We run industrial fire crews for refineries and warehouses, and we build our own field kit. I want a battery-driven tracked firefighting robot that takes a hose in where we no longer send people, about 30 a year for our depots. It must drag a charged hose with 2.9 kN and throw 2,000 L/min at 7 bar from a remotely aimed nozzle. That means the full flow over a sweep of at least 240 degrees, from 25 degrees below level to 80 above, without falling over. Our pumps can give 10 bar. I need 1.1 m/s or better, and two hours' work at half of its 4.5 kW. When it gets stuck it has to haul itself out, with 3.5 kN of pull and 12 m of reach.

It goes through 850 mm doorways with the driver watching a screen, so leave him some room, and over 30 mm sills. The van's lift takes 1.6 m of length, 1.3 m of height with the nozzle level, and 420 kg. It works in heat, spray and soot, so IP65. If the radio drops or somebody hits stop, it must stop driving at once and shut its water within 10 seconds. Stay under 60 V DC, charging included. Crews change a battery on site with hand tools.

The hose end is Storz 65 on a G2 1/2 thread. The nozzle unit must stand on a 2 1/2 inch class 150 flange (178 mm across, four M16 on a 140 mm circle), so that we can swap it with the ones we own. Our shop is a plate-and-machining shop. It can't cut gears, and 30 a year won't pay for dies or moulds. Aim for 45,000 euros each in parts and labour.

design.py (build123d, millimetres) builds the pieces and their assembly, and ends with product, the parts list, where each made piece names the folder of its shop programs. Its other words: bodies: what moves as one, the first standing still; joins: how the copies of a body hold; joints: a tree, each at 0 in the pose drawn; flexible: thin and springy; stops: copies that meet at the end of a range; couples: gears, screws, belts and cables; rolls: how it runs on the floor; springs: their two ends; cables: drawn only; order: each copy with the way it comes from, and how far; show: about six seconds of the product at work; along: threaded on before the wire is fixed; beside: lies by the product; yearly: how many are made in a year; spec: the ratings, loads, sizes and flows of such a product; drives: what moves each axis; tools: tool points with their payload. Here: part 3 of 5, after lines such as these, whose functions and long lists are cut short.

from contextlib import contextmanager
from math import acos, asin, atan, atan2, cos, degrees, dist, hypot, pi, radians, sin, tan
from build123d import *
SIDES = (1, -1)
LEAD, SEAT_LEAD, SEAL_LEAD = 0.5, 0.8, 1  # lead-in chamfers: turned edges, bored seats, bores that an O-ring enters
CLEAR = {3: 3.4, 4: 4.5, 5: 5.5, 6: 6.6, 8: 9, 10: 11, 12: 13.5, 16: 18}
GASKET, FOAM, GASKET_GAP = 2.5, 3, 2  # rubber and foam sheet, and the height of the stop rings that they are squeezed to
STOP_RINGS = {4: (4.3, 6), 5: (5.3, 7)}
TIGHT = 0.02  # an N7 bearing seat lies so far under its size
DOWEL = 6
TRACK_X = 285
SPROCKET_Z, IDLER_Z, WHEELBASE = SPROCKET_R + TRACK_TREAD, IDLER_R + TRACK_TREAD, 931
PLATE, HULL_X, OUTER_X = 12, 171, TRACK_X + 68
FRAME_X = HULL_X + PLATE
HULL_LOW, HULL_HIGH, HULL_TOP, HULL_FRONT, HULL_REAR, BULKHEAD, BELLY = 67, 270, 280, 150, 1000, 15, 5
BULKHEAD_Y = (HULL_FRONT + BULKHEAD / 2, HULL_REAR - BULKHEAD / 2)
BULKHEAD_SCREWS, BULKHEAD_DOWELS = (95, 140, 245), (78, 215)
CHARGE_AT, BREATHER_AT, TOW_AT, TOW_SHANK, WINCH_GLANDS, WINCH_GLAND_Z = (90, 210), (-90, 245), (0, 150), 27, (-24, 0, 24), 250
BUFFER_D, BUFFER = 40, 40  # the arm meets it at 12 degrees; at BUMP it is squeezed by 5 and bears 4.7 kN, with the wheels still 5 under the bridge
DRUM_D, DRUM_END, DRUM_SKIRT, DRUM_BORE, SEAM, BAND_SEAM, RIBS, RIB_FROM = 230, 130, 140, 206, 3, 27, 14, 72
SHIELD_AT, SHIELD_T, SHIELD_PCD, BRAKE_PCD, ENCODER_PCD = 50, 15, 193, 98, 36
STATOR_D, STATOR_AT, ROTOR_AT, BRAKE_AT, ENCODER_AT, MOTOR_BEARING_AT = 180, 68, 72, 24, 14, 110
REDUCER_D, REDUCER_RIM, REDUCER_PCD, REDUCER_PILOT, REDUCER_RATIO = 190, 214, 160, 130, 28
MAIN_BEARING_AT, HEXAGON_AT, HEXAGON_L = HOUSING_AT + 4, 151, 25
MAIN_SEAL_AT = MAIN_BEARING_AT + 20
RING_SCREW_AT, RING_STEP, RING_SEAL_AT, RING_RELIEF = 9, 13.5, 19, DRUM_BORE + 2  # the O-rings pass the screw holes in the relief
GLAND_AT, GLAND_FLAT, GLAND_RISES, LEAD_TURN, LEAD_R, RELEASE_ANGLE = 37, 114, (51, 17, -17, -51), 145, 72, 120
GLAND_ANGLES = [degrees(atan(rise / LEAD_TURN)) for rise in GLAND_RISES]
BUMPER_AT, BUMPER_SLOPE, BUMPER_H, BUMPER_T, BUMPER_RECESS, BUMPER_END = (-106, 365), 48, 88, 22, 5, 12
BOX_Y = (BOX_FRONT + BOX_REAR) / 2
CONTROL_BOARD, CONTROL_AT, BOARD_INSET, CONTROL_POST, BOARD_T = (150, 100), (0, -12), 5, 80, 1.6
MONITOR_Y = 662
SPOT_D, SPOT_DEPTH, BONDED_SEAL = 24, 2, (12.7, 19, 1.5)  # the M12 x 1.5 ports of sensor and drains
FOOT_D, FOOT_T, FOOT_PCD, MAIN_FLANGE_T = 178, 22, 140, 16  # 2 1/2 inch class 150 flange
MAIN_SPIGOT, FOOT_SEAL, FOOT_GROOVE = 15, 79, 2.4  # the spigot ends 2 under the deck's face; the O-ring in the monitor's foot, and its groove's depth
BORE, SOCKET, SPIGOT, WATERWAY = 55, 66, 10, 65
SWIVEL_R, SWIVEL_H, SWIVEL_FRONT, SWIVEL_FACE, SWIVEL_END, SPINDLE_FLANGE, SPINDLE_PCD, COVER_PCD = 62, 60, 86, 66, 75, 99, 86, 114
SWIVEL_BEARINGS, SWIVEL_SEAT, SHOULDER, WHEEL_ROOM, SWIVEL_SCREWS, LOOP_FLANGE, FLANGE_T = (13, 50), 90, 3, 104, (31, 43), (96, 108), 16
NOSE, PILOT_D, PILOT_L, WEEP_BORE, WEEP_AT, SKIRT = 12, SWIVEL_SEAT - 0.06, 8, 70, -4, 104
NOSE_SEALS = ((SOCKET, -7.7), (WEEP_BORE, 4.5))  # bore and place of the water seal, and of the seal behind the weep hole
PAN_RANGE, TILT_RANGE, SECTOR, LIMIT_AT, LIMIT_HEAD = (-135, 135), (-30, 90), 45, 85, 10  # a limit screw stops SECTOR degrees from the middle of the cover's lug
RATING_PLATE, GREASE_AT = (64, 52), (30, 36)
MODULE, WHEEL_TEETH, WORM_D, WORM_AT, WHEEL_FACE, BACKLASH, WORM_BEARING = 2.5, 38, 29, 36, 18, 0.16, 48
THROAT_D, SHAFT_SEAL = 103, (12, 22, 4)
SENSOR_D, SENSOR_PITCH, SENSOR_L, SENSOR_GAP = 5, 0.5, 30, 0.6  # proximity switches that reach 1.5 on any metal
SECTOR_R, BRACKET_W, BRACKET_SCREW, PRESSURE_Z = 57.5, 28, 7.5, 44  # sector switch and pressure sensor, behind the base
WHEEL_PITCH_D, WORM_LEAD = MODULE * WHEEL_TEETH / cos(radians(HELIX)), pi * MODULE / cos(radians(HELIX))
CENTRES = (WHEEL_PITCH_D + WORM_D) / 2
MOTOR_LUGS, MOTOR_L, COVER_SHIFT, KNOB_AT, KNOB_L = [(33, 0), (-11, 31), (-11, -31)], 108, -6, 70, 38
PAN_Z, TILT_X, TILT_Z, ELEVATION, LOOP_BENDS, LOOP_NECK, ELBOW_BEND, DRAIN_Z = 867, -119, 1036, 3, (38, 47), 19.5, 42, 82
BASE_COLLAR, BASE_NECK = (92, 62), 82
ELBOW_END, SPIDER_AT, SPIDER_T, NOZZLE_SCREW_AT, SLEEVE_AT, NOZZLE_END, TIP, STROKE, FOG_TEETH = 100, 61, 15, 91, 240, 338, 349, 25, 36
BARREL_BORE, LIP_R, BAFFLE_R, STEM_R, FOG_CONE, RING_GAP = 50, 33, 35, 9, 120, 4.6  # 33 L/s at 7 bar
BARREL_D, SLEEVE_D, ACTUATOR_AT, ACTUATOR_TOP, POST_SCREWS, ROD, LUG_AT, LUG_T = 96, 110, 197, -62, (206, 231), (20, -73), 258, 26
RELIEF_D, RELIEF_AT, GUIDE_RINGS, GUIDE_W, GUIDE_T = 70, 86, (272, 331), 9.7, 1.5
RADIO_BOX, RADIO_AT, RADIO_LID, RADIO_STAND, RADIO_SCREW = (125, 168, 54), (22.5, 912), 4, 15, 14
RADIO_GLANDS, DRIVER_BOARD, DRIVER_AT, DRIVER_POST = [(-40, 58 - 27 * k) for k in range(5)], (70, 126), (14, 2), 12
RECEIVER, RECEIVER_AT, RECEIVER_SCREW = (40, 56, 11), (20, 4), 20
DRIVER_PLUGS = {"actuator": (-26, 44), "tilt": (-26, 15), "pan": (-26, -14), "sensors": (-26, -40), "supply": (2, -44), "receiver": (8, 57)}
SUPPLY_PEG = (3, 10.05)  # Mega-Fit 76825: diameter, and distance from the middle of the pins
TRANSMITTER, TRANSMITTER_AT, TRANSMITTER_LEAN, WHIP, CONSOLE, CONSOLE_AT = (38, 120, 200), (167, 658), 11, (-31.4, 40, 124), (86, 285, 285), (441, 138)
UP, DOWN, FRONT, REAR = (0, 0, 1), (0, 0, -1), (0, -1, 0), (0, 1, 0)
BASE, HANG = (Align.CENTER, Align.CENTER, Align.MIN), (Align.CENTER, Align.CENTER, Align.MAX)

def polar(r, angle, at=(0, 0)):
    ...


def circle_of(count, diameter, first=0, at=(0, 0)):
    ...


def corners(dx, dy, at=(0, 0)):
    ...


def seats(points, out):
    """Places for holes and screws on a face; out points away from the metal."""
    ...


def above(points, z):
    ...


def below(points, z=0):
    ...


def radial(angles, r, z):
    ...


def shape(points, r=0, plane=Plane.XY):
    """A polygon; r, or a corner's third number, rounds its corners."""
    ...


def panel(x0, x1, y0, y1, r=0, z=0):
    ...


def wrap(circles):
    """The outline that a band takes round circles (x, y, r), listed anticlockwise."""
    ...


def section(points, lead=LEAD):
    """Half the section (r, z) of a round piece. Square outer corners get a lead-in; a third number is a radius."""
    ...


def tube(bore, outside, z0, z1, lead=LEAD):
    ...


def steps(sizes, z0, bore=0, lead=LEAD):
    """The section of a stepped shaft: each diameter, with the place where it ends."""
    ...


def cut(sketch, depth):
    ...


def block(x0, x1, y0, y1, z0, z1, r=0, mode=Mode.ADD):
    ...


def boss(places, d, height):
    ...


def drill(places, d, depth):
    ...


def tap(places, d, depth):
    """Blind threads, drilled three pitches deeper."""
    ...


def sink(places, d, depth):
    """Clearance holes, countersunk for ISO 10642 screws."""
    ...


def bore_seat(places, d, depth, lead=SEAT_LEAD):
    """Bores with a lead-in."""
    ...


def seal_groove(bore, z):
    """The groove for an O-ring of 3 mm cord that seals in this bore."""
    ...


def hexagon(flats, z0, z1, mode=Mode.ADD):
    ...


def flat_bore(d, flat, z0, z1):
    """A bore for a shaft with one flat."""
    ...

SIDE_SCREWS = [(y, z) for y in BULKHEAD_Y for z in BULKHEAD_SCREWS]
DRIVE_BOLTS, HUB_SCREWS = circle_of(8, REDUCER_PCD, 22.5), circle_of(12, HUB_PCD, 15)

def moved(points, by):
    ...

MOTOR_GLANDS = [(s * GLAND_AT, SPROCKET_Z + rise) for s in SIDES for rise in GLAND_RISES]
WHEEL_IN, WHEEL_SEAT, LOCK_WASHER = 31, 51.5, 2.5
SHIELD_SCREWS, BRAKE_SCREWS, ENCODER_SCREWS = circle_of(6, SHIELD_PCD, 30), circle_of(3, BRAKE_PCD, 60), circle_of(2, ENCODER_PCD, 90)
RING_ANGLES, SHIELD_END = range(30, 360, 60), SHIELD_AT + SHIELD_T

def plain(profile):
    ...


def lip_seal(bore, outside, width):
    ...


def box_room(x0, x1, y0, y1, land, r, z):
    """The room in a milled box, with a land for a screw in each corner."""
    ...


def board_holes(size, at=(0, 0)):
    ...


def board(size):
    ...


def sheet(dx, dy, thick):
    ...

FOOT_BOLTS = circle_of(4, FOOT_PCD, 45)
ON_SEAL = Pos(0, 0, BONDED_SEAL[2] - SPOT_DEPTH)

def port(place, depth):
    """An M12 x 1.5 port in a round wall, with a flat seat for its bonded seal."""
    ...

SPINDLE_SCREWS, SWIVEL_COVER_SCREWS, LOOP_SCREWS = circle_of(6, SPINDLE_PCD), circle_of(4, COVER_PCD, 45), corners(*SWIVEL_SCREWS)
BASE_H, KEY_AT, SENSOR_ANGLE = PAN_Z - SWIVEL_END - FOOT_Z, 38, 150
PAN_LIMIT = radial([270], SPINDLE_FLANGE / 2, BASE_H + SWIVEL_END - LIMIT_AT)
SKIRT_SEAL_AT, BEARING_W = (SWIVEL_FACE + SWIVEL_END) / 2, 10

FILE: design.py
BASE_DRAIN, PRESSURE_PORT = radial([0], BASE_COLLAR[0] / 2, DRAIN_Z)[0], radial([90], BASE_NECK / 2, PRESSURE_Z)[0]  # the sensor is eight bores past the valve, where the pressure has recovered
TOOTH_TAIL, BRACKET_Z, BRACKET_END = WHEEL_PITCH_D / 2 + MODULE + SENSOR_GAP + SENSOR_L, BASE_H - 34, SECTOR_R + SENSOR_D
TOOTH_SENSOR, SECTOR_SWITCH = radial([SENSOR_ANGLE], TOOTH_TAIL, WORM_AT)[0], below([(0, SECTOR_R)], BASE_H + SWIVEL_END - LIMIT_AT - LIMIT_HEAD / 2 - SENSOR_GAP - SENSOR_L)[0]


def bracket_screws(y, z):
    return seats([(s * BRACKET_SCREW, y, z + PLATE / 2) for s in SIDES], REAR)


def make_monitor_base():
    deep, r, neck, collar = SPIGOT + 0.5, SOCKET / 2, BASE_COLLAR[0] / 2, BASE_COLLAR[1]
    with BuildPart() as part:
        revolve(section([(BORE / 2, 0), (FOOT_D / 2, 0), (FOOT_D / 2, FOOT_T - 3), (FOOT_D / 2 - 3, FOOT_T), (neck, FOOT_T), (BASE_NECK / 2, FOOT_T + 5), (BASE_NECK / 2, collar - 5), (neck, collar), (neck, BASE_H - 18), (SPINDLE_FLANGE / 2, BASE_H - 18), (SPINDLE_FLANGE / 2, BASE_H),
                         (r + SEAL_LEAD, BASE_H), (r, BASE_H - SEAL_LEAD), (r, BASE_H - deep), (BORE / 2, BASE_H - deep)]), Axis.Z)
        revolve(tube(FOOT_SEAL - 1, FOOT_SEAL + 7, -1, FOOT_GROOVE, 0), Axis.Z, mode=Mode.SUBTRACT)
        drill(above(FOOT_BOLTS, FOOT_T), CLEAR[16], FOOT_T)
        tap(above(SPINDLE_SCREWS, BASE_H), 5, 13.5)
        port(BASE_DRAIN, 21)
        port(PRESSURE_PORT, 16)
        tap(PAN_LIMIT, 6, 10)
        tap(bracket_screws(neck + 1, BRACKET_Z), 5, 11.5)
    return part.part


def make_switch_bracket():
    """It holds the sector switch under the pan cover's lug, which covers the switch within 40 degrees of straight ahead."""
    with BuildPart() as part:
        with BuildSketch():
            add(shape([(-BRACKET_W / 2, 40), (BRACKET_W / 2, 40), (BRACKET_W / 2, BRACKET_END, 2), (-BRACKET_W / 2, BRACKET_END, 2)]))
            Circle(BASE_COLLAR[0] / 2, mode=Mode.SUBTRACT)
        extrude(amount=PLATE)
        drill(above([(0, SECTOR_R)], PLATE), SENSOR_D, PLATE)
        drill(bracket_screws(BRACKET_END, 0), CLEAR[5], 20)
    return part.part


def make_spindle():
    play, pilot, clip = 0.3, SOCKET - 0.1, SWIVEL_BEARINGS[0]
    with BuildPart() as part:
        revolve(steps([(SOCKET - play, 0), (70, SWIVEL_H), (74, SWIVEL_FACE), (SKIRT - play, SWIVEL_END), (pilot, SWIVEL_END + SPIGOT)], -NOSE, BORE), Axis.Z)
        land = (WEEP_BORE - play) / 2  # runs clear in the weep bore, and leads the bearings on
        revolve(section([(land - LEAD, 0), (36, 0), (36, PILOT_L + 2), (35, PILOT_L + 2), (land, PILOT_L + 0.5), (land, LEAD)], 0), Axis.Z, mode=Mode.SUBTRACT)
        revolve(tube(67, 72, clip - 2.65, clip, 0), Axis.Z, mode=Mode.SUBTRACT)  # DIN 471 70
        for bore, z in (*NOSE_SEALS, (SKIRT, SKIRT_SEAL_AT), (SOCKET, SWIVEL_END + SPIGOT / 2)):
            seal_groove(bore, z)
        with BuildSketch(Plane.ZY.offset(-31)):
            with Locations((KEY_AT, 0)):
                SlotOverall(20, 8)  # DIN 6885 A 8 x 7
        extrude(amount=-5, mode=Mode.SUBTRACT)
        drill(below(SPINDLE_SCREWS, SWIVEL_FACE), CLEAR[5], SWIVEL_END - SWIVEL_FACE)
        drill(below(SPINDLE_SCREWS, SWIVEL_FACE), 9.5, 5)
    return part.part


def make_key():
    with BuildPart() as part:
        with BuildSketch(Plane.ZY.offset(-31)):
            with Locations((KEY_AT, 0)):
                SlotOverall(19.9, 8)
        extrude(amount=-7)
    return part.part


def make_circlip():
    """DIN 471 70: its lugs are 8.1 high."""
    lugs = [polar(37.6, 180 + s * 11) for s in SIDES]
    with BuildPart() as part:
        with BuildSketch(Plane.XY.offset(SWIVEL_BEARINGS[0] - 2.5)):
            with Locations((1.6, 0)):
                Circle(38.5)
            with Locations(*lugs):
                Circle(4)
                Circle(1.5, mode=Mode.SUBTRACT)
            Circle(33.5, mode=Mode.SUBTRACT)
            add(panel(-45, -30, -3, 3), mode=Mode.SUBTRACT)
        extrude(amount=2.5)
    return part.part


def worm_end(s):
    """The seat at one end of the worm's tunnel: Z outward, X toward the spindle."""
    return Location(Plane((s * SWIVEL_R, -CENTRES, WORM_AT), x_dir=REAR, z_dir=(s, 0, 0)))


def make_swivel_housing():
    """The loop's pilot and the near bearing share one bore."""
    r, shoulder = SWIVEL_R, SWIVEL_BEARINGS[0] + BEARING_W
    with BuildPart() as part:
        with BuildSketch():
            add(wrap([(4 - r, 4 - SWIVEL_FRONT, 4), (r - 4, 4 - SWIVEL_FRONT, 4), (0, 0, r), (21, r - 3, 3), (-21, r - 3, 3), (0, 0, r)]))
        extrude(amount=SWIVEL_H)
        extrude(shape([(-r, -r - 2), (-r, -SWIVEL_FRONT, 4), (r, -SWIVEL_FRONT, 4), (r, -r - 2)], plane=Plane.XY.offset(SWIVEL_H)), 15, dir=UP)
        drill(above([(0, 0)], SWIVEL_H), SWIVEL_SEAT - 6, SWIVEL_H)
        bore_seat(above([(0, 0)], SWIVEL_H), WHEEL_ROOM, SWIVEL_H - shoulder - SHOULDER)
        bore_seat(below([(0, 0)]), SWIVEL_SEAT - TIGHT, shoulder)
        bore_seat([worm_end(s) for s in SIDES], 35 - TIGHT, r)
        drill(radial(GREASE_AT[:1], r, GREASE_AT[1]), 6, 12)
        tap([worm_end(s) * seat for s in SIDES for seat in above(MOTOR_LUGS, 0)], 5, 10)
        tap(above(SWIVEL_COVER_SCREWS, SWIVEL_H), 4, 11.5)
        tap(below(LOOP_SCREWS), 6, 13.5)
        tap(seats([(s * RADIO_SCREW, r, 22) for s in SIDES], REAR), 5, 9)
        drill(radial([SENSOR_ANGLE], r, WORM_AT), SENSOR_D, 12)
    return part.part


def make_swivel_cover():
    """It carries the far bearing, seals on the spindle's flange, and has the lug, toward +Y, that the limit screws meet."""
    far, seat, pilot, top = SWIVEL_BEARINGS[1], (SWIVEL_SEAT - TIGHT) / 2, WHEEL_ROOM / 2 - 0.03, LIMIT_AT + LIMIT_HEAD / 2
    apex = (0, LIMIT_HEAD / 2 / sin(radians(SECTOR)))
    with BuildPart() as part:
        revolve(section([(seat - 3, far - SHOULDER), (seat + 3.5, far - SHOULDER), (seat + 3.5, far), (pilot, far), (pilot, SWIVEL_H), (SWIVEL_R, SWIVEL_H), (SWIVEL_R, top), (SKIRT / 2 + SEAL_LEAD, top), (SKIRT / 2 + SEAL_LEAD, SWIVEL_END),
                         (SKIRT / 2, SWIVEL_END - SEAL_LEAD), (SKIRT / 2, SWIVEL_FACE - 1), (seat, SWIVEL_FACE - 1), (seat, far), (seat - 3, far)]), Axis.Z)
        with BuildSketch(Plane.XY.offset(SWIVEL_END)):
            Circle(SWIVEL_R + 1)
            add(shape([apex] + [polar(2 * SWIVEL_R, 90 + s * SECTOR, apex) for s in SIDES]), mode=Mode.SUBTRACT)
        extrude(amount=top - SWIVEL_END, mode=Mode.SUBTRACT)
        drill(above(SWIVEL_COVER_SCREWS, SWIVEL_END), CLEAR[4], SWIVEL_END - SWIVEL_H)
    return part.part


def flank_point(side, off, reach):
    """Radius, and angle from the tooth's middle, of the point of the wheel's flank that meets the worm this far off its mid-plane and this far from its axis."""
    r, lead, slope, radius = WHEEL_PITCH_D / 2, WORM_LEAD / 2 / pi, tan(radians(20)), hypot(reach, off)
    groove = lead * atan2(off, reach) + side * (WORM_LEAD / 4 - BACKLASH / 2 + (radius - WORM_D / 2) * slope)
    depth = reach - WORM_D / 2
    contact = -depth / (side * slope * reach / radius - lead * off / radius ** 2)
    return hypot(contact, r - depth), degrees(atan2(contact, r - depth) - (contact - groove) / r)


def gear_outline(off):
    """The throated teeth, this far off the worm's level; there a tooth points along -Y."""
    tip, step = WORM_D / 2 + MODULE, 360 / WHEEL_TEETH
    root, deepest, highest = CENTRES - ((tip + MODULE / 4) ** 2 - off ** 2) ** 0.5, (tip ** 2 - off ** 2) ** 0.5, WORM_D / 2 - 1.3 * MODULE
    flanks = [[(root, flank_point(s, off, deepest)[1]), flank_point(s, off, (deepest + highest) / 2), flank_point(s, off, highest)] for s in (-1, 1)]
    with BuildSketch(Plane.XY.offset(WORM_AT + off)) as sketch:
        with BuildLine():
            for k in range(WHEEL_TEETH):
                rise, fall = ([polar(r, step * (k + 0.5) + a) for r, a in flank] for flank in flanks)
                ThreePointArc(*rise)
                Line(rise[2], fall[2])
                ThreePointArc(*fall[::-1])
                Line(fall[0], polar(root, step * (k + 1.5) + flanks[0][0][1]))
        make_face()
    return sketch.sketch


WHEEL_ENDS, WHEEL_BORE = (SWIVEL_BEARINGS[0] + BEARING_W, SWIVEL_BEARINGS[1]), 70.03


def wheel_bore():
    (low, high), r = WHEEL_ENDS, WHEEL_BORE / 2
    return section([(0, low), (r + LEAD, low), (r, low + LEAD), (r, high - LEAD), (r + LEAD, high), (0, high)], 0)


def make_worm_wheel():
    """Its teeth wrap the worm, and meet it along a line: about 290 MPa at the rated torque."""
    low, high = WHEEL_ENDS
    with BuildPart() as part:
        loft([gear_outline(k * WHEEL_FACE / 4) for k in range(-2, 3)])
        with BuildSketch(Plane.XZ):
            add(panel(0, THROAT_D / 2, low, high))
            with Locations((CENTRES, WORM_AT)):
                Circle(WORM_D / 2 - MODULE, mode=Mode.SUBTRACT)
        revolve(axis=Axis.Z, mode=Mode.INTERSECT)
        revolve(tube(0, 80, low, high, 0), Axis.Z)
        revolve(wheel_bore(), Axis.Z, mode=Mode.SUBTRACT)
        block(30, 38.2, -4.02, 4.02, low, high, mode=Mode.SUBTRACT)
    return part.part


WORM_HALF, WORM_ROOT, WORM_ENDS = 19, WORM_D - 2.5 * MODULE, (-98, 80)
JOURNAL_D, JOURNAL_L = 17.01, 11  # k6, ground after hardening
WORM_TIP = WORM_LEAD / 2 - 2.5 * MODULE * tan(radians(20))  # width of the groove's floor


def make_worm():
    """One start, right hand; a groove faces +X at z = 0."""
    depth = 2.25 * MODULE + 0.5
    flank = WORM_TIP / 2 + depth * tan(radians(20))
    groove = shape([(WORM_ROOT / 2, -WORM_TIP / 2), (WORM_ROOT / 2 + depth, -flank), (WORM_ROOT / 2 + depth, flank), (WORM_ROOT / 2, WORM_TIP / 2)], plane=Plane.XZ)
    seat = WORM_BEARING
    with BuildPart() as part:
        revolve(steps([(11.96, -seat - JOURNAL_L), (JOURNAL_D, -seat), (21, -WORM_HALF), (WORM_D + 2 * MODULE, WORM_HALF), (21, seat), (JOURNAL_D, seat + JOURNAL_L), (11.96, WORM_ENDS[1])], WORM_ENDS[0]), Axis.Z)
        turn = sweep(groove, Helix(WORM_LEAD, WORM_LEAD, WORM_D / 2, mode=Mode.PRIVATE), is_frenet=True, mode=Mode.PRIVATE)
        for k in range(-3, 3):
            add(turn.moved(Pos(0, 0, WORM_LEAD * k)), mode=Mode.SUBTRACT)
        block(4.5, 7, -7, 7, SWIVEL_R + 1, WORM_ENDS[1], mode=Mode.SUBTRACT)
        block(4.5, 7, -7, 7, WORM_ENDS[0], -KNOB_AT, mode=Mode.SUBTRACT)
    return part.part


def lug_plate():
    extrude(wrap([(*MOTOR_LUGS[0], 6), (*MOTOR_LUGS[1], 6), (-2, 0, 21.5), (*MOTOR_LUGS[2], 6)]), 6, dir=UP)
    boss(below([(0, 0)]), 34.9, SWIVEL_R - WORM_BEARING - 10)
    drill(above(MOTOR_LUGS, 6), CLEAR[5], 6)


def make_worm_cap():
    with BuildPart() as part:
        lug_plate()
        drill(below([(0, 0)], -4), 28, 4)
        drill(above([(0, 0)], 6), 14, 10)
        bore_seat(above([(0, 0)], 6), SHAFT_SEAL[1], SHAFT_SEAL[2])
    return part.part


def make_worm_seal():
    return lip_seal(SHAFT_SEAL[0] - 0.04, *SHAFT_SEAL[1:])


def make_grease_nipple():
    with BuildPart() as part:
        revolve(section([(0, -5.5), (3, -5.5), (3, 3), (2.2, 4.5), (2.2, 6), (3.2, 7.5), (2, 10), (0, 10)], 0), Axis.Z)
        hexagon(7, 0, 3)
    return part.part

def make_rating_plate():
    return sheet(*RATING_PLATE, 1)


MOTOR_COVER_SCREWS = [(0, s * 9) for s in SIDES]


def make_gearmotor():
    with BuildPart() as part:
        lug_plate()
        boss(above([(0, 0)], 0), 46, MOTOR_L)
        drill(below([(0, 0)], -4), 28, 28)
        drill(above(MOTOR_COVER_SCREWS, MOTOR_L), 4, 10)
    return part.part


def make_gearmotor_hub():
    with BuildPart() as part:
        revolve(tube(0, 27.8, 1, 23.8, 0), Axis.Z)
        flat_bore(12, 4.52, 1, 20)
    return part.part


def make_motor_cover():
    end = MOTOR_L + 10
    with BuildPart() as part:
        revolve(section([(30, 14), (33, 14), (33, end, 16), (0, end), (0, MOTOR_L), (30, MOTOR_L)]), Axis.Z)
        sink(above(moved(MOTOR_COVER_SCREWS, (-COVER_SHIFT, 0)), end), 4, 10)
    return part.part


KNOB_SCREW_AT = 10


def make_override_knob():
    with BuildPart() as part:
        revolve(section([(6, 0), (12, 0), (12, 18), (33, 28), (35, 30), (35, KNOB_L - 2), (33, KNOB_L), (28, KNOB_L), (28, KNOB_L - 1), (0, KNOB_L - 1), (0, 30), (6, 30)]), Axis.Z)
        drill(above(circle_of(8, 84), KNOB_L), 20, 12)
        drill(radial([0], 12, KNOB_SCREW_AT), 5, 8)
    return part.part


def make_tooth_sensor():
    """Threaded from end to end; its face is at -Z."""
    return plain(tube(0, SENSOR_D, -SENSOR_L, 0, 0.3))


def make_sector_switch():
    return make_tooth_sensor()


def loop_path():
    """The middle line of the S-shaped waterway in (x, z): start, two arcs by three points each, end."""
    low, high = LOOP_BENDS
    first, second = (-low, PAN_Z + LOOP_NECK), (TILT_X - LOOP_NECK, TILT_Z - high)
    turn = degrees(atan2(first[0] - second[0], second[1] - first[1]) + asin((low + high) / dist(first, second)))
    return (0, PAN_Z), [polar(low, turn * k, first) for k in (0, 0.5, 1)], [polar(high, 90 + (90 + turn) * k, second) for k in (1, 0.5, 0)], (TILT_X, TILT_Z)


def waterway(runs, d, plane):
    """A round rod along lines (two points) and arcs (three points) in a plane."""
    with BuildPart() as part:
        with BuildLine(plane) as path:
            for points in runs:
                Line(*points) if len(points) == 2 else ThreePointArc(*points)
        start = path.edges()[0]
        with BuildSketch(Plane(start @ 0, x_dir=plane.z_dir, z_dir=start % 0)):
            Circle(d / 2)
        sweep(path=path.wire())
    return part.part


def loop_runs():
    start, first, second, end = loop_path()
    return [[start, first[0]], first, [first[2], second[0]], second, [second[2], end]]


LOOP_FACES = [Plane((0, 0, PAN_Z), x_dir=(1, 0, 0), z_dir=UP), Plane((TILT_X, 0, TILT_Z), x_dir=UP, z_dir=(-1, 0, 0))]
SPOT_FACE, LEDGE_AT, CAST_FILLET = 2.5, 37, 3


def neck_fillet(face):
    r, foot = WATERWAY / 2 - 0.02, FLANGE_T - 0.02
    corner = [(r - 1, foot - 1), (r + CAST_FILLET + 1, foot - 1), (r + CAST_FILLET + 1, foot), (r, foot, CAST_FILLET), (r, LOOP_NECK), (r - 1, LOOP_NECK)]
    return face.location * plain(shape(corner, plane=Plane.XZ))


def screw_ledges(face):
    """The strips that are milled off a flange's back, under the screws' heads."""
    return [face.location * Pos(0, s * LOOP_FLANGE[1] / 2, FLANGE_T) * Box(LOOP_FLANGE[0], LOOP_FLANGE[1] - 2 * LEDGE_AT, 2 * SPOT_FACE, mode=Mode.PRIVATE) for s in SIDES]


def make_loop():
    with BuildPart() as part:
        add(waterway(loop_runs(), WATERWAY, Plane.XZ))
        for face in LOOP_FACES:
            with BuildSketch(face):
                RectangleRounded(*LOOP_FLANGE, 12)
            extrude(amount=FLANGE_T)
            add(neck_fillet(face))
            add(screw_ledges(face), mode=Mode.SUBTRACT)
            add(face.location * plain(tube(BORE, PILOT_D, -PILOT_L, 1)))
        add(waterway(loop_runs(), BORE, Plane.XZ), mode=Mode.SUBTRACT)
        for face in LOOP_FACES:
            bore_seat([face.location * below([(0, 0)], -PILOT_L)[0]], WEEP_BORE, PILOT_L - WEEP_AT, SEAL_LEAD)
            bore_seat([face.location * below([(0, 0)], -WEEP_AT)[0]], SOCKET, NOSE + 0.5 + WEEP_AT, SEAL_LEAD)
            drill([face.location * radial([180], LOOP_FLANGE[0] / 2, -WEEP_AT - 1.6)[0]], 3, (LOOP_FLANGE[0] - WEEP_BORE) / 2 + 0.5)  # what passes the water seal weeps out here
            drill([face.location * seat for seat in above(LOOP_SCREWS, FLANGE_T)], CLEAR[6], FLANGE_T)
    return part.part


# The tilt link: X across, Y up, Z along the jet, from the tilt axis
ELBOW_FACE, ELBOW_FLANGE_T, ELBOW_HUB, ELBOW_HUB_AT, ELBOW_FILLET = TILT_X + SWIVEL_END, 18, 86, 54, 2.5
ELBOW_SEAT = Location(Plane((ELBOW_FACE, 0, 0), x_dir=(0, 1, 0), z_dir=(-1, 0, 0)))
NOZZLE_ANGLES = (45, 135, 225, 315)
TILT_LIMITS = [ELBOW_SEAT * seat for seat in radial([90 - SECTOR - TILT_RANGE[1], 90 + SECTOR - TILT_RANGE[0]], SPINDLE_FLANGE / 2, SWIVEL_END - LIMIT_AT)]


def elbow_runs():
    bend = [polar(ELBOW_BEND, a, (-ELBOW_BEND, ELBOW_BEND)) for a in (-90, -45, 0)]
    return [[(ELBOW_FACE, 0), bend[0]], bend, [bend[2], (0, ELBOW_END)]]


def elbow_hub(end=ELBOW_END):
    return section([(0, ELBOW_HUB_AT - 8), (WATERWAY / 2 - 1, ELBOW_HUB_AT - 8), (ELBOW_HUB / 2, ELBOW_HUB_AT + 10), (ELBOW_HUB / 2, end), (0, end)], 0)


def elbow_body():
    with BuildPart() as part:
        add(waterway(elbow_runs(), WATERWAY, Plane.XZ))
        boss(seats([(ELBOW_FACE, 0, 0)], (1, 0, 0)), SPINDLE_FLANGE, ELBOW_FLANGE_T)
        revolve(elbow_hub(), Axis.Z)
        fillet(part.faces().filter_by(Plane.YZ).sort_by(Axis.X)[-1].edges().filter_by(GeomType.BSPLINE), ELBOW_FILLET)
    return part.part


def make_outlet_elbow():
    with BuildPart() as part:
        add(elbow_body())
        add(waterway(elbow_runs(), BORE, Plane.XZ), mode=Mode.SUBTRACT)
        bore_seat([ELBOW_SEAT], SOCKET, SPIGOT + 0.5, SEAL_LEAD)
        tap([ELBOW_SEAT * seat for seat in above(SPINDLE_SCREWS, 0)], 5, 13.5)
        tap(TILT_LIMITS, 6, 10)
        bore_seat(above([(0, 0)], ELBOW_END), RELIEF_D, ELBOW_END - RELIEF_AT, SEAL_LEAD)  # the O-ring passes the set screws' holes without touching
        bore_seat(above([(0, 0)], RELIEF_AT), SOCKET, RELIEF_AT - SPIDER_AT, SEAL_LEAD)
        drill(radial(NOZZLE_ANGLES, ELBOW_HUB / 2, NOZZLE_SCREW_AT), 8, 11)
    return part.part


SEAT_D, BARREL_AT, STEM_END, STEM_THREAD = 84, SPIDER_AT + SPIDER_T, NOZZLE_END - 16, 15
FOG_SLOPE = radians(90 - FOG_CONE / 2)


def baffle_face(r):
    """The point of the baffle's cone at this radius; it clears the barrel's lip by the ring gap."""
    return r, NOZZLE_END + RING_GAP / cos(FOG_SLOPE) + (r - LIP_R) * tan(FOG_SLOPE)


def make_nozzle_body():
    spigot, r = SOCKET / 2 - 0.05, BARREL_D / 2
    with BuildPart() as part:
        revolve(section([(BARREL_BORE / 2, BARREL_AT + 6), (BORE / 2, BARREL_AT), (spigot, BARREL_AT), (spigot, NOZZLE_SCREW_AT), (RELIEF_D / 2 - 0.05, NOZZLE_SCREW_AT), (RELIEF_D / 2 - 0.05, ELBOW_END + 0.2), (44, ELBOW_END + 0.2), (44, 150), (50, 150), (50, 160), (r, 160), (r, SLEEVE_AT), (SEAT_D / 2 - 0.2, SLEEVE_AT), (SEAT_D / 2 - 0.2, NOZZLE_END),
                         (LIP_R, NOZZLE_END), (BARREL_BORE / 2, NOZZLE_END - 14)]), Axis.Z)
        revolve(tube(62, 70, NOZZLE_SCREW_AT - 4.1, NOZZLE_SCREW_AT + 4, 0), Axis.Z, mode=Mode.SUBTRACT)
        seal_groove(SOCKET, BARREL_AT + 5)
        seal_groove(SEAT_D, NOZZLE_END - 20)
        for z in GUIDE_RINGS:
            revolve(tube(SEAT_D - 2 * GUIDE_T, SEAT_D, z - 5, z + 5, 0), Axis.Z, mode=Mode.SUBTRACT)
        for z in POST_SCREWS:
            tap(radial([270], r, z), 6, 16)
    return part.part


def make_guide_ring():
    """The rod pulls 76 off the axis and the rings span 69: the sleeve would cock at a friction of 0.45, and theirs is 0.1."""
    with BuildPart() as part:
        revolve(tube(SEAT_D - 2 * GUIDE_T, SEAT_D - 0.05, -GUIDE_W / 2, GUIDE_W / 2, 0), Axis.Z)
        block(0, SEAT_D, -1, 1, -GUIDE_W, GUIDE_W, mode=Mode.SUBTRACT)
    return part.part


LUG_SCREWS = (LUG_AT + 6, LUG_AT + LUG_T - 6)


def make_pattern_sleeve():
    r = SLEEVE_D / 2
    with BuildPart() as part:
        revolve(section([(SEAT_D / 2, SLEEVE_AT), (r - 2, SLEEVE_AT), (r, SLEEVE_AT + 2), (r, 300), (60, 318), (60, TIP - 3), (57, TIP), (53, TIP), (SEAT_D / 2, TIP - (53 - SEAT_D / 2) * tan(FOG_SLOPE))], SEAL_LEAD), Axis.Z)
        with BuildSketch(Plane.XY.offset(TIP - 8)):
            with PolarLocations(53, FOG_TEETH):
                Rectangle(26, 4.5)
        extrude(amount=8, mode=Mode.SUBTRACT)
        for z in LUG_SCREWS:
            tap(radial([270], r, z), 4, 8.5)
    return part.part


def make_spider():
    with BuildPart() as part:
        revolve(tube(CLEAR[8], SOCKET - 0.2, SPIDER_AT, BARREL_AT), Axis.Z)
        with BuildSketch(Plane.XY.offset(SPIDER_AT)) as windows:
            Circle(BORE / 2)
            Circle(STEM_R, mode=Mode.SUBTRACT)
            with PolarLocations(18, 3, 60):
                Rectangle(28, 6, mode=Mode.SUBTRACT)
            fillet(windows.vertices(), 3.2)
        extrude(amount=SPIDER_T, mode=Mode.SUBTRACT)
    return part.part


def make_baffle():
    with BuildPart() as part:
        revolve(section([(0, STEM_END), (STEM_R, STEM_END), baffle_face(STEM_R), baffle_face(BAFFLE_R), (BAFFLE_R, TIP - 2), (BAFFLE_R - 2, TIP), (0, TIP)]), Axis.Z)
        tap(below([(0, 0)], STEM_END), 10, STEM_THREAD + 2)
    return part.part


def make_baffle_stem():
    with BuildPart() as part:
        revolve(steps([(2 * STEM_R, STEM_END), (8, STEM_END + 3), (10, STEM_END + STEM_THREAD)], BARREL_AT), Axis.Z)
        tap(below([(0, 0)], BARREL_AT), 8, 20)
    return part.part


def make_actuator_post():
    with BuildPart() as part:
        with BuildSketch(Plane.XY.offset(POST_SCREWS[0] - 8)):
            add(panel(-11, 11, ACTUATOR_TOP, -40))
            Circle(BARREL_D / 2, mode=Mode.SUBTRACT)
        extrude(amount=POST_SCREWS[1] - POST_SCREWS[0] + 16)
        drill(seats([(0, ACTUATOR_TOP, z) for z in POST_SCREWS], FRONT), CLEAR[6], 26)
    return part.part


LUG_FOOT = -64


def make_sleeve_lug():
    with BuildPart() as part:
        with BuildSketch(Plane.XY.offset(LUG_AT)):
            add(shape([(-10, -45), (-10, LUG_FOOT, 2), (ROD[0] - 10, LUG_FOOT, 6), (ROD[0] - 10, ROD[1] - 10, 8), (ROD[0] + 10, ROD[1] - 10, 8), (ROD[0] + 10, -40)]))
            Circle(SLEEVE_D / 2, mode=Mode.SUBTRACT)
        extrude(amount=LUG_T)
        drill(above([ROD], LUG_AT + LUG_T), CLEAR[6], LUG_T)
        drill(seats([(0, LUG_FOOT, z) for z in LUG_SCREWS], FRONT), CLEAR[4], 11)
    return part.part


ACTUATOR_L, ACTUATOR_LOW, ACTUATOR_X, ACTUATOR_CUT, PISTON_AT = 58, ACTUATOR_TOP - 55, (-12, 102), 14, ACTUATOR_AT + 16  # the cut edge clears the pan's knob by 25


def make_actuator():
    front, (left, right) = ACTUATOR_AT + ACTUATOR_L, ACTUATOR_X
    side = [(ACTUATOR_TOP, ACTUATOR_AT), (ACTUATOR_TOP, front), (ACTUATOR_LOW, front), (ACTUATOR_LOW, ACTUATOR_AT + ACTUATOR_CUT), (ACTUATOR_LOW + ACTUATOR_CUT, ACTUATOR_AT)]
    middle = (ACTUATOR_TOP + ACTUATOR_LOW) / 2
    with BuildPart() as part:
        extrude(shape(side, 3, Plane.YZ.offset(left)), right - left, dir=(1, 0, 0))
        extrude(shape(side, 5, Plane.YZ.offset(right)), 4, dir=(1, 0, 0))
        boss(seats([(right + 4, y, z) for y, z in corners(20, 18, (middle, front - 25))], (1, 0, 0)), 6, 2)
        boss(seats([(left, middle, front - 26)], (-1, 0, 0)), 44, 28)
        bevel = [(ACTUATOR_TOP + 1, front - ACTUATOR_CUT - 1), (ACTUATOR_TOP + 1, front + 1), (ACTUATOR_TOP - ACTUATOR_CUT - 1, front + 1)]
        extrude(shape(bevel, plane=Plane.YZ.offset(ROD[0] + 14)), right - ROD[0] - 30, dir=(1, 0, 0), mode=Mode.SUBTRACT)
        boss(above([(right - 7, middle + s * 19) for s in SIDES], front), 5, 1.5)
        drill(above([ROD], front), 12.1, front - PISTON_AT)
        drill(above([ROD], PISTON_AT + 8 + STROKE), 18.1, 8 + STROKE)
        drill(seats([(0, ACTUATOR_LOW, z) for z in POST_SCREWS], FRONT), CLEAR[6], ACTUATOR_TOP - ACTUATOR_LOW)
        drill(seats([(0, ACTUATOR_LOW, z) for z in POST_SCREWS], FRONT), 11, ACTUATOR_CUT - 1)
    return part.part


def make_actuator_rod():
    with BuildPart() as part:
        boss(above([ROD], PISTON_AT), 18, 8)
        boss(above([ROD], PISTON_AT), 12, LUG_AT - PISTON_AT)
        drill(above([ROD], LUG_AT), 6, 14)
    return part.part


# The monitor's radio box: X leftward, Y up, Z rearward from its front face
RADIO_DX, RADIO_DY, RADIO_WALL = RADIO_BOX[0] / 2, RADIO_BOX[1] / 2, 8
RADIO_LID_SCREWS = corners(RADIO_DX - 7, RADIO_DY - 7)
RECEIVER_SCREWS = [(RECEIVER_AT[0], RECEIVER_AT[1] + s * RECEIVER_SCREW) for s in SIDES]
RADIO_MOUNT = [(RADIO_AT[0] + s * RADIO_SCREW, PAN_Z - 22 - RADIO_AT[1]) for s in SIDES]
RADIO_ANTENNA, RADIO_INLET = seats([(-25, RADIO_DY, 30)], REAR)[0], seats([(DRIVER_AT[0] + DRIVER_PLUGS["supply"][0], -RADIO_DY, RADIO_WALL + DRIVER_POST + BOARD_T + 4)], FRONT)[0]


def radio_room(z):
    return box_room(5 - RADIO_DX, RADIO_DX - 5, 7 - RADIO_DY, RADIO_DY - 7, 11, 6.5, z)


def make_radio_box():
    with BuildPart() as part:
        block(-RADIO_DX, RADIO_DX, -RADIO_DY, RADIO_DY, 0, RADIO_BOX[2], 4)
        cut(radio_room(RADIO_WALL), RADIO_BOX[2])
        tap(above(RADIO_LID_SCREWS, RADIO_BOX[2]), 4, 10)
        tap(above(board_holes(DRIVER_BOARD, DRIVER_AT), RADIO_WALL), 3, 4.8)
        drill(above(RADIO_MOUNT, RADIO_WALL), CLEAR[5], RADIO_WALL)
        drill(below(RADIO_GLANDS) + [RADIO_ANTENNA], 12, RADIO_WALL)
        drill([RADIO_INLET], 16, RADIO_WALL)
    return part.part


def make_radio_gasket():
    with BuildPart() as part:
        block(-RADIO_DX, RADIO_DX, -RADIO_DY, RADIO_DY, 0, FOAM, 4)
        cut(radio_room(0), FOAM)
        drill(above(RADIO_LID_SCREWS, FOAM), STOP_RINGS[4][1] + 0.2, FOAM)
    return part.part


def make_radio_lid():
    with BuildPart() as part:
        block(-RADIO_DX, RADIO_DX, -RADIO_DY, RADIO_DY, 0, RADIO_LID, 4)
        drill(above(RADIO_LID_SCREWS, RADIO_LID), CLEAR[4], RADIO_LID)
        drill(above(RECEIVER_SCREWS, RADIO_LID), CLEAR[3], RADIO_LID)
    return part.part


def make_monitor_receiver():
    """It hangs on the inside of the lid."""
    (x, y), (dx, dy, thick) = RECEIVER_AT, RECEIVER
    with BuildPart() as part:
        block(x - dx / 2, x + dx / 2, y - dy / 2, y + dy / 2, -thick, 0, 3)
        drill(above(RECEIVER_SCREWS, 0), 3, 8)
    return part.part


def make_radio_stand():
    with BuildPart() as part:
        block(-24, 24, -14, 14, 0, RADIO_STAND, 3)
        drill(above([(s * RADIO_SCREW, 0) for s in SIDES], RADIO_STAND), CLEAR[5], RADIO_STAND)
    return part.part


def make_driver_board():
    """The supply plug stands on a peg."""
    with BuildPart() as part:
        add(board(DRIVER_BOARD))
        drill(above([(DRIVER_PLUGS["supply"][0], DRIVER_PLUGS["supply"][1] - SUPPLY_PEG[1])], BOARD_T), SUPPLY_PEG[0], BOARD_T)
    return part.part


# ---------------------------------------------------------------- the two remote controls

def make_transmitter():
    """X through its thickness from the back, Y across, Z along."""
    t, w, h = TRANSMITTER
    with BuildPart() as part:
        block(3, t - 3, 3 - w / 2, w / 2 - 3, 3, h - 3, 5)
        boss(above([(14, w / 2 - 14)], h - 3), 13, 8)
        with Locations(Plane((14, w / 2 - 14, h + 2), z_dir=WHIP)):
            Cone(5, 3, Vector(WHIP).length, align=BASE)
    return part.part


def make_transmitter_boot():
    t, w, h = TRANSMITTER
    with BuildPart() as part:
        block(0, t, -w / 2, w / 2, 0, h, 7)
        block(3, t - 3, 3 - w / 2, w / 2 - 3, 3, h - 3, 5, Mode.SUBTRACT)
        extrude(shape([(5, 16), (t - 12, 16), (t + 1, 38), (t + 1, h - 42), (t - 12, h - 24), (5, h - 24)], plane=Plane.XZ), w, both=True, mode=Mode.SUBTRACT)
        drill(above([(14, w / 2 - 14)], h), 13, 3)
    return part.part


def make_keypad():
    t, w, h = TRANSMITTER
    with BuildPart() as part:
        block(t - 3, t - 2, 12 - w / 2, w / 2 - 12, 40, h - 44)
        boss(seats([(t - 2, 24 * i, 62 + 26 * k) for i in (-1, 0, 1) for k in range(4)], (1, 0, 0)), 14, 1)
    return part.part


def make_console():
    t, w, h = CONSOLE
    with BuildPart() as part:
        with BuildSketch(Plane.YZ.offset(-t / 2)):
            with Locations((0, h / 2 - 15)):
                RectangleRounded(w, h - 30, 16)
        extrude(amount=t / 2)
        with BuildSketch(Plane.YZ):
            with Locations((0, h / 2)):
                RectangleRounded(w, h, 20)
        extrude(amount=t / 2)
        for s in SIDES:
            block(-t / 2 - 2, -4, s * (w / 2 - 20) - 22, s * (w / 2 - 20) + 22, h - 62, h - 28, 6)  # corner bumpers
            block(t / 8, t / 4, s * (w / 2 - 4) - 6, s * (w / 2 - 4) + 6, 24, h - 24, 2)  # ribs
            block(-1, 1, s * w / 2 - 2, s * w / 2 + 2, 0, h, mode=Mode.SUBTRACT)  # the seam between the shells
        block(t / 2, t / 2 + 3, 24 - w / 2, w / 2 - 24, 86, 92)
        block(t / 2 - 3, t / 2, 24 - w / 2, w / 2 - 24, 95, h - 22, mode=Mode.SUBTRACT)
        boss(seats([(t / 2, 60 + 22 * k, 70) for k in range(3)], (1, 0, 0)), 14, 12)
        boss(above([(20, -40), (20, 20), (20, 80)], h), 16, 14)
        for x, y, lean in ((-20, -118, (-62, -100, 200)), (-14, -70, (0, -4, 228)), (4, 100, (0, 0, 238))):
            with Locations(Plane((x, y, h - 40), z_dir=lean)):
                Cone(7, 3, Vector(lean).length, align=BASE)
    return part.part


def make_console_screen():
    t, w, h = CONSOLE
    with BuildPart() as part:
        block(t / 2 - 3, t / 2 - 1, 25.5 - w / 2, w / 2 - 25.5, 96.5, h - 23.5)
    return part.part


# ---------------------------------------------------------------- standard parts

CAP_HEADS = {3: (5.5, 2.5), 4: (7, 3), 5: (8.5, 4), 6: (10, 5), 8: (13, 6), 10: (16, 8), 12: (18, 10)}  # diameter, key
BUTTON_HEADS = {3: (5.7, 2), 4: (7.6, 2.5), 5: (9.5, 3), 6: (10.5, 4), 8: (14, 5)}
HEXAGONS = {12: (18, 10.8, 7.5), 16: (24, 14.8, 10)}  # flats, nut, head
THIN_NUTS = {5: (8, 2.5), 16: (24, 8)}  # flats, height
WASHERS = {8: (8.4, 16, 1.6), 12: (13, 24, 2.5)}
HEAVY_WASHER = (10.5, 25, 4)  # DIN 7349: it bridges the seat of a pivot pin's spigot
BEARINGS = {6004: (20, 42, 12), 6005: (25, 47, 12), 6205: (25, 52, 15), 6208: (40, 80, 18), 7003: (17, 35, 10), 71814: (70, 90, 10)}
BEARING_GRAMS = {6004: (24, 45), 6005: (28, 52), 6205: (45, 85), 6208: (130, 240), 7003: (14, 26), 71814: (55, 85)}  # inner ring, and the rest
ANGULAR = {7003: 25, 71814: 40}  # contact angles
CAP, BUTTON, SUNK, HEX, GRUB, STUDDING = "ISO4762", "ISO7380", "ISO10642", "ISO4017", "ISO4026", "ROD"


def make_screw(kind, d, length):
    r = d / 2
    shank = [(0, -length), (r - 0.5, -length), (r, 0.5 - length)]
    with BuildPart() as part:
        if kind == CAP:
            head, key = CAP_HEADS[d]
            revolve(section(shank + [(r, 0), (head / 2, 0), (head / 2, 0.9 * d), (0.45 * head, d), (0, d)], 0), Axis.Z)
            hexagon(key, 0.45 * d, d, Mode.SUBTRACT)
        elif kind == BUTTON:
            head, key = BUTTON_HEADS[d]
            revolve(section(shank + [(r, 0), (head / 2, 0), (head / 2, 0.08 * d), (0.42 * head, 0.33 * d), (0.65 * key, 0.55 * d), (0, 0.55 * d)], 0), Axis.Z)
            hexagon(key, 0.22 * d, d, Mode.SUBTRACT)
        elif kind == SUNK:
            revolve(section(shank + [(r, -0.62 * d), (1.12 * d, 0), (0, 0)], 0), Axis.Z)
            hexagon(0.62 * d, -0.44 * d, 0, Mode.SUBTRACT)
        else:
            revolve(section(shank + [(r, 0), (0, 0)], 0), Axis.Z)
            if kind == HEX:
                hexagon(HEXAGONS[d][0], 0, HEXAGONS[d][2])
            elif kind == GRUB:
                hexagon(r, -0.39 * length, 0, Mode.SUBTRACT)
    return part.part


def make_lock_nut():
    flats, high, _ = HEXAGONS[12]
    with BuildPart() as part:
        hexagon(flats, 0, high)
        revolve(section([(0, high), (8.4, high), (7.2, 14.4), (0, 14.4)], 0), Axis.Z)
        Hole(6)
    return part.part


def make_thin_nut(d):
    with BuildPart() as part:
        hexagon(THIN_NUTS[d][0], 0, THIN_NUTS[d][1])
        Hole(d / 2)
    return part.part


def make_lock_washer():
    return plain(tube(8.7, 16.6, 0, LOCK_WASHER, 0))


def make_stop_ring_m4():
    return plain(tube(*STOP_RINGS[4], 0, GASKET_GAP, 0))


def make_stop_ring_m5():
    return plain(tube(*STOP_RINGS[5], 0, GASKET_GAP, 0))


def make_washer(d):
    return plain(tube(*WASHERS[d][:2], 0, WASHERS[d][2], 0))


def make_heavy_washer():
    return plain(tube(*HEAVY_WASHER[:2], 0, HEAVY_WASHER[2], 0))


def make_dowel(length):
    return plain(tube(0, DOWEL, 0, length, 0.6))


def make_bearing_ring(code, outer):
    bore, outside, width = BEARINGS[code]
    split = bore + 0.32 * (outside - bore)
    return plain(tube(split + 0.1, outside, 0, width, 0.3) if outer else tube(bore, split, 0, width, 0.3))


def make_o_ring(bore):
    with BuildPart() as part:
        Torus(bore / 2 + 1.5, 1.5)
    return part.part


def make_gland(d):
    flats, cap, top = {12: (15, 16.7, 22), 16: (19, 21.2, 25), 20: (24, 26.5, 28)}[d]
    with BuildPart() as part:
        revolve(section([(0, -8), (d / 2, -8), (d / 2, 5.5), (cap / 2, 5.5), (cap / 2, top - 5), (d / 2, top), (0, top)], 0), Axis.Z)
        hexagon(flats, 0, 3.5)
        drill(above([(0, 0)], top), d - 6, top + 8)
    return part.part


def make_battery_gland():
    return make_gland(20)


def make_arm_bush():
    return plain(steps([(24.05, 0), (30, 1.8)], -20, 20.06, 0.3))


def make_buffer():
    return plain(section([(0, -10), (4, -10), (4, 0), (BUFFER_D / 2, 0), (BUFFER_D / 2, BUFFER, 3), (0, BUFFER)], 0))


def make_tow_eye():
    with BuildPart() as part:
        revolve(steps([(16, 0), (35, 12)], -TOW_SHANK, lead=0), Axis.Z)
        with Locations((0, 0, 33)):
            Torus(24.5, 7, rotation=(90, 0, 0))
    return part.part


def board_post(length):
    with BuildPart() as part:
        hexagon(5.5, 0, length)
        boss(below([(0, 0)]), 3, 4)
        drill(above([(0, 0)], length), 3, 7)
    return part.part


def make_tall_post():
    return board_post(CONTROL_POST)


def make_short_post():
    return board_post(DRIVER_POST)


# ---------------------------------------------------------------- where each copy sits, in the order of assembly

# Screws are set with thread locker. The flat joints and through screws of the hull and the boxes are laid in sealant, which is not drawn
# A bearing ring's "press" is its maker's fit, k6 on shafts and K7 to N7 in seats; most are drawn at their nominal size

PLACES, BODIES, STANDARD, ORDER = {}, {"frame": []}, {}, []
JOINS, JOINTS, STOPS_MET, COUPLES, SPRINGS, DRIVES, WHEELS, CABLES = [], [], [], [], [], [], [], []
OPEN_STEPS = [ORDER]
SCREW_NAMES = {CAP: "Cap screw", BUTTON: "Button screw", SUNK: "Countersunk screw", HEX: "Hexagon bolt", GRUB: "Set screw", STUDDING: "Threaded rod"}
HAND = {1: "right", -1: "left"}
HERE, DRIVE_OFF = Location(), 400


def copy(name, place, body="frame"):
    PLACES.setdefault(name, []).append(place)
    BODIES.setdefault(body, []).append(f"{name}-{len(PLACES[name])}")
    return BODIES[body][-1]


def along(place, way=UP):
    """A direction of this place, in the robot's frame."""
    return [round(v, 5) + 0 for v in (place * Pos(way)).position - place.position]


def at(place, point=(0, 0, 0)):
    return [round(v, 3) for v in (place * Pos(point)).position]


def step(names, way, travel, **more):
    OPEN_STEPS[-1].append({"put": names, **({"from": list(way), "travel": travel} if OPEN_STEPS[-1] and way else {}), **more})
    return names


def put(name, place, way=UP, travel=150, body="frame", **more):
    return step([copy(name, place, body)], way, travel, **more)[0]


def put_unit(parts, place, way, travel=150):
    """The parts of one bought unit, each with its body, and the angle by which it stands turned."""
    return step([copy(name, place * Rot(0, 0, sum(angle)), body) for name, body, *angle in parts], way, travel)


@contextmanager
def group(name, way=UP, travel=300, **more):
    OPEN_STEPS.append([])
    yield
    ORDER.append({"group": name, "steps": OPEN_STEPS.pop()})
    step(["@" + name], way, travel, **more)


def fit(name, places, travel, body="frame"):
    """Copies that each come in along their own Z."""
    ways = {}
    for place in places:
        ways.setdefault(tuple(along(place)), []).append(copy(name, place, body))
    return [name for way, names in ways.items() for name in step(names, way, travel)]


def on(place, spots):
    return [place * spot for spot in spots]


def standard(name, bought, *how):
    STANDARD[name] = (bought, *how)
    return name


def screw(kind, d, length):
    return standard(f"{SCREW_NAMES[kind]} M{d}x{length}", f"{kind} M{d}x{length}", make_screw, kind, d, length)


def screws(kind, d, length, places, body="frame"):
    return fit(screw(kind, d, length), places, length + 2, body)


def washers(d, places, body="frame"):
    fit(standard(f"Washer M{d}", f"ISO7089 M{d}", make_washer, d), places, 10, body)
    return [place * Pos(0, 0, WASHERS[d][2]) for place in places]


def dowels(length, places, hosts):
    """Each is driven in until it is flush with its place, and is tight in its host."""
    name = standard(f"Dowel {DOWEL}x{length}", f"ISO2338 {DOWEL}x{length}", make_dowel, length)
    for place, host in zip(places, hosts):
        join("press", host, *fit(name, [place * Pos(0, 0, -length)], length + 2))


def proximity_switch(name, place, wall, body="frame"):
    """A proximity switch, screwed in to its gap and locked by a nut; wall: from its tail to the face that the nut bears on."""
    fit(name, [place], SENSOR_L + 2, body)
    fit(standard("Thin nut M5", f"ISO4035 M{SENSOR_D}x{SENSOR_PITCH}", make_thin_nut, SENSOR_D), [place * Pos(0, 0, -wall)], wall + 2, body)


def sealed(name, place):
    """A fitting in a spot-faced port, on a bonded seal."""
    fit("Bonded seal", [place * Pos(0, 0, -SPOT_DEPTH)], 10)
    fit(name, [place * ON_SEAL], 15)


def gasket(name, place, thick, d, points, body="frame"):
    """A gasket on the face of this place, with a stop ring in each screw hole."""
    put(name, place * Pos(0, 0, (GASKET_GAP - thick) / 2), along(place), 30, body)
    fit(f"Stop ring M{d}", on(place, above(points, 0)), 5, body)


def glands(d, places, body="frame"):
    return fit(standard(f"Gland M{d}", f"GLAND M{d}", make_gland, d), places, 10, body)


def o_ring(bore, place, body="frame"):
    return put(standard(f"O ring {bore}", f"ORING {bore}x3", make_o_ring, bore), place, None, body=body, in_place="opened")  # a closed ring, stretched over its spigot


def bearing(code, place, inner, outer, way, travel=150):
    bore, outside, width = BEARINGS[code]
    kind = f"angular contact ball bearing {code}, {ANGULAR[code]} degrees" if code in ANGULAR else f"sealed ball bearing {code}-2RS"
    bought = f"{kind}, {bore} x {outside} x {width}"
    return put_unit([(standard(f"Bearing {code} {ring}", bought, make_bearing_ring, code, ring == "outer"), body) for ring, body in (("inner", inner), ("outer", outer))], place, way, travel)


def join(how, first, *others):
    JOINS.extend([first, other, how] for other in others)


def hinge(name, parent, point, axis=(1, 0, 0), **more):
    JOINTS.append({"name": name, "type": "hinge", "on": parent, "moves": name, "at": list(point), "axis": list(axis), **more})
    return name


def across(x):
    """For plates that stand along the robot: X rearward, Y up, Z to the right."""
    return Location(Plane((x, 0, 0), x_dir=REAR, z_dir=(1, 0, 0)))


def plate_at(s, x, thick=PLATE):
    return across(x if s > 0 else -x - thick)


def outward(s, x, y=0, z=0):
    return Location(Plane((s * x, y, z), x_dir=REAR, z_dir=(s, 0, 0)))


def side_seats(s, x, points, out=1):
    return seats([(s * x, y, z) for y, z in points], (s * out, 0, 0))


def facing_front(y):
    """X across, Y up, Z toward the front."""
    return Location(Plane((0, y, 0), x_dir=(1, 0, 0), z_dir=FRONT))


FLIP = Rot(180, 0, 0)
AXLE = {s: outward(s, 0, 0, SPROCKET_Z) for s in SIDES}
BOX, MONITOR = Pos(0, BOX_Y), Pos(0, MONITOR_Y)
PACK = {s: MONITOR * Rot(0, 0, 90 - 90 * s) for s in SIDES}
BUMPER = Location(Plane((0, *BUMPER_AT), x_dir=(1, 0, 0), z_dir=(0, *polar(1, BUMPER_SLOPE + 90))))
PAN = Location(Plane((0, MONITOR_Y, PAN_Z), x_dir=(-1, 0, 0), z_dir=DOWN))
TILT = Location(Plane((TILT_X, MONITOR_Y, TILT_Z), x_dir=UP, z_dir=(1, 0, 0)))
JET = Location(Plane((0, MONITOR_Y, TILT_Z), x_dir=(1, 0, 0), z_dir=FRONT)) * Rot(-ELEVATION, 0, 0)
RADIO = Location(Plane((RADIO_AT[0], MONITOR_Y + SWIVEL_R + RADIO_STAND, RADIO_AT[1]), x_dir=(-1, 0, 0), z_dir=REAR))


def build_drive(s):
    """Motor, brake, encoder, reducer, hull side and main bearing. Returns the sprocket shaft."""
    axle, out, back = AXLE[s], (s, 0, 0), (-s, 0, 0)
    sprocket, rotor = (hinge(f"{HAND[s]} {name}", "frame", (s * x, 0, SPROCKET_Z)) for name, x in (("sprocket", TRACK_X), ("rotor", ROTOR_AT)))
    housing = put("Motor housing", axle)
    stator = put("Stator", axle, back)
    inner, outer = bearing(6005, axle * Pos(0, 0, MOTOR_BEARING_AT), rotor, "frame", back)
    with group(f"{HAND[s]} rotor", back, 160):
        shaft = put("Rotor shaft", axle, body=rotor)
        magnets = put("Rotor", axle, back, body=rotor)
    join("glue", housing, stator)
    join("glue", shaft, magnets)
    with group(f"{HAND[s]} shield", back, 80):
        shield = put("Bearing shield", axle)
        second = bearing(6005, axle * Pos(0, 0, SHIELD_END - 12), rotor, "frame", out, 30)
    join("press", shaft, inner, second[0])
    join("press", housing, outer)
    join("press", shield, second[1])
    screws(CAP, 5, 25, on(axle, below(SHIELD_SCREWS, SHIELD_AT)))
    clocked = RELEASE_ANGLE * (s < 0)  # the hand release points up and forward on both sides
    put_unit([("Brake", "frame", clocked), ("Brake disc", rotor)], axle, back, 60)
    screws(CAP, 5, 40, on(axle, below(BRAKE_SCREWS, BRAKE_AT)))
    join("glue", shaft, put_unit([("Encoder", "frame", clocked), ("Encoder ring", rotor)], axle, back, 40)[1])
    screws(CAP, 3, 16, on(axle * Rot(0, 0, clocked), below(ENCODER_SCREWS, ENCODER_AT)))
    glands(16, on(axle, radial(GLAND_ANGLES, GLAND_FLAT, GLAND_AT)))
    fit("Drum plug", on(axle, radial((RELEASE_ANGLE, -RELEASE_ANGLE), DRUM_D / 2 - 0.2, GLAND_AT)), 12)
    _, sun, carrier = put_unit([("Reducer", "frame"), ("Reducer input", rotor), ("Reducer output", sprocket)], axle, out, 40)
    put("Side plate", plate_at(s, HULL_X), out, 30)
    with group(f"{HAND[s]} main bearing", out, 50):
        seat = put("Bearing housing", axle)
        inner, outer = bearing(6208, axle * Pos(0, 0, MAIN_BEARING_AT), sprocket, "frame", out, 40)
        join("press", seat, outer, put("Shaft seal", axle * Pos(0, 0, MAIN_SEAL_AT), out, 20))
        output = put("Sprocket shaft", axle, out, 70, sprocket)
        join("press", output, inner)  # on the bench, with a tube under the inner ring
    screws(CAP, 8, 80, on(axle, above(DRIVE_BOLTS, FRAME_X + 12)))
    COUPLES.append({"follows": rotor, "drive": sprocket, "ratio": REDUCER_RATIO, "between": [sun, carrier], "unit": True})
    DRIVES.append({"joint": sprocket, "by": [stator, magnets], "rated": 224, "peak": 500, "speed": 482, "brake": True})
    return output


def bulkhead_with_dowels(name, y):
    plate = put(name, facing_front(y + BULKHEAD / 2))
    for s in SIDES:
        dowels(2 * PLATE, side_seats(s, FRAME_X, [(y, z) for z in BULKHEAD_DOWELS]), [plate] * len(BULKHEAD_DOWELS))

def build_hull():
    shafts = {1: build_drive(1)}
    with group("centre ring", (-1, 0, 0), 40):
        put("Centre ring", AXLE[1])
        for s in SIDES:
            o_ring(201, AXLE[s] * Pos(0, 0, RING_SEAL_AT))
    with group("front bulkhead", (-1, 0, 0), 400):
        bulkhead_with_dowels("Front bulkhead", BULKHEAD_Y[0])
        glands(16, seats([(x, HULL_FRONT + BULKHEAD, z) for x, z in MOTOR_GLANDS], REAR))
        glands(12, seats([(x, HULL_FRONT, WINCH_GLAND_Z) for x in WINCH_GLANDS], FRONT))
    with group("rear bulkhead", (-1, 0, 0), 400):
        bulkhead_with_dowels("Rear bulkhead", BULKHEAD_Y[1])
    screws(CAP, 8, 25, side_seats(1, FRAME_X, SIDE_SCREWS))
    with group("left drive", (-1, 0, 0), 100):
        shafts[-1] = build_drive(-1)
    screws(CAP, 8, 25, side_seats(-1, FRAME_X, SIDE_SCREWS))
    screws(BUTTON, 4, 20, [axle * seat for seat in radial(RING_ANGLES, DRUM_D / 2, RING_SCREW_AT) for axle in AXLE.values()])
    charge = seats([(CHARGE_AT[0], HULL_REAR, CHARGE_AT[1])], REAR)
    join("press", *fit("Charge socket", charge, 20), *fit("Charge cap", charge, 20))
    fit("Breather", seats([(BREATHER_AT[0], HULL_REAR, BREATHER_AT[1])], REAR), 12)
    fit("Tow eye", seats([(TOW_AT[0], HULL_REAR, TOW_AT[1])], REAR), TOW_SHANK + 2)
    fit(standard("Thin nut M16", "ISO4035 M16", make_thin_nut, 16), seats([(TOW_AT[0], HULL_REAR - BULKHEAD, TOW_AT[1])], FRONT), 20)
    return shafts
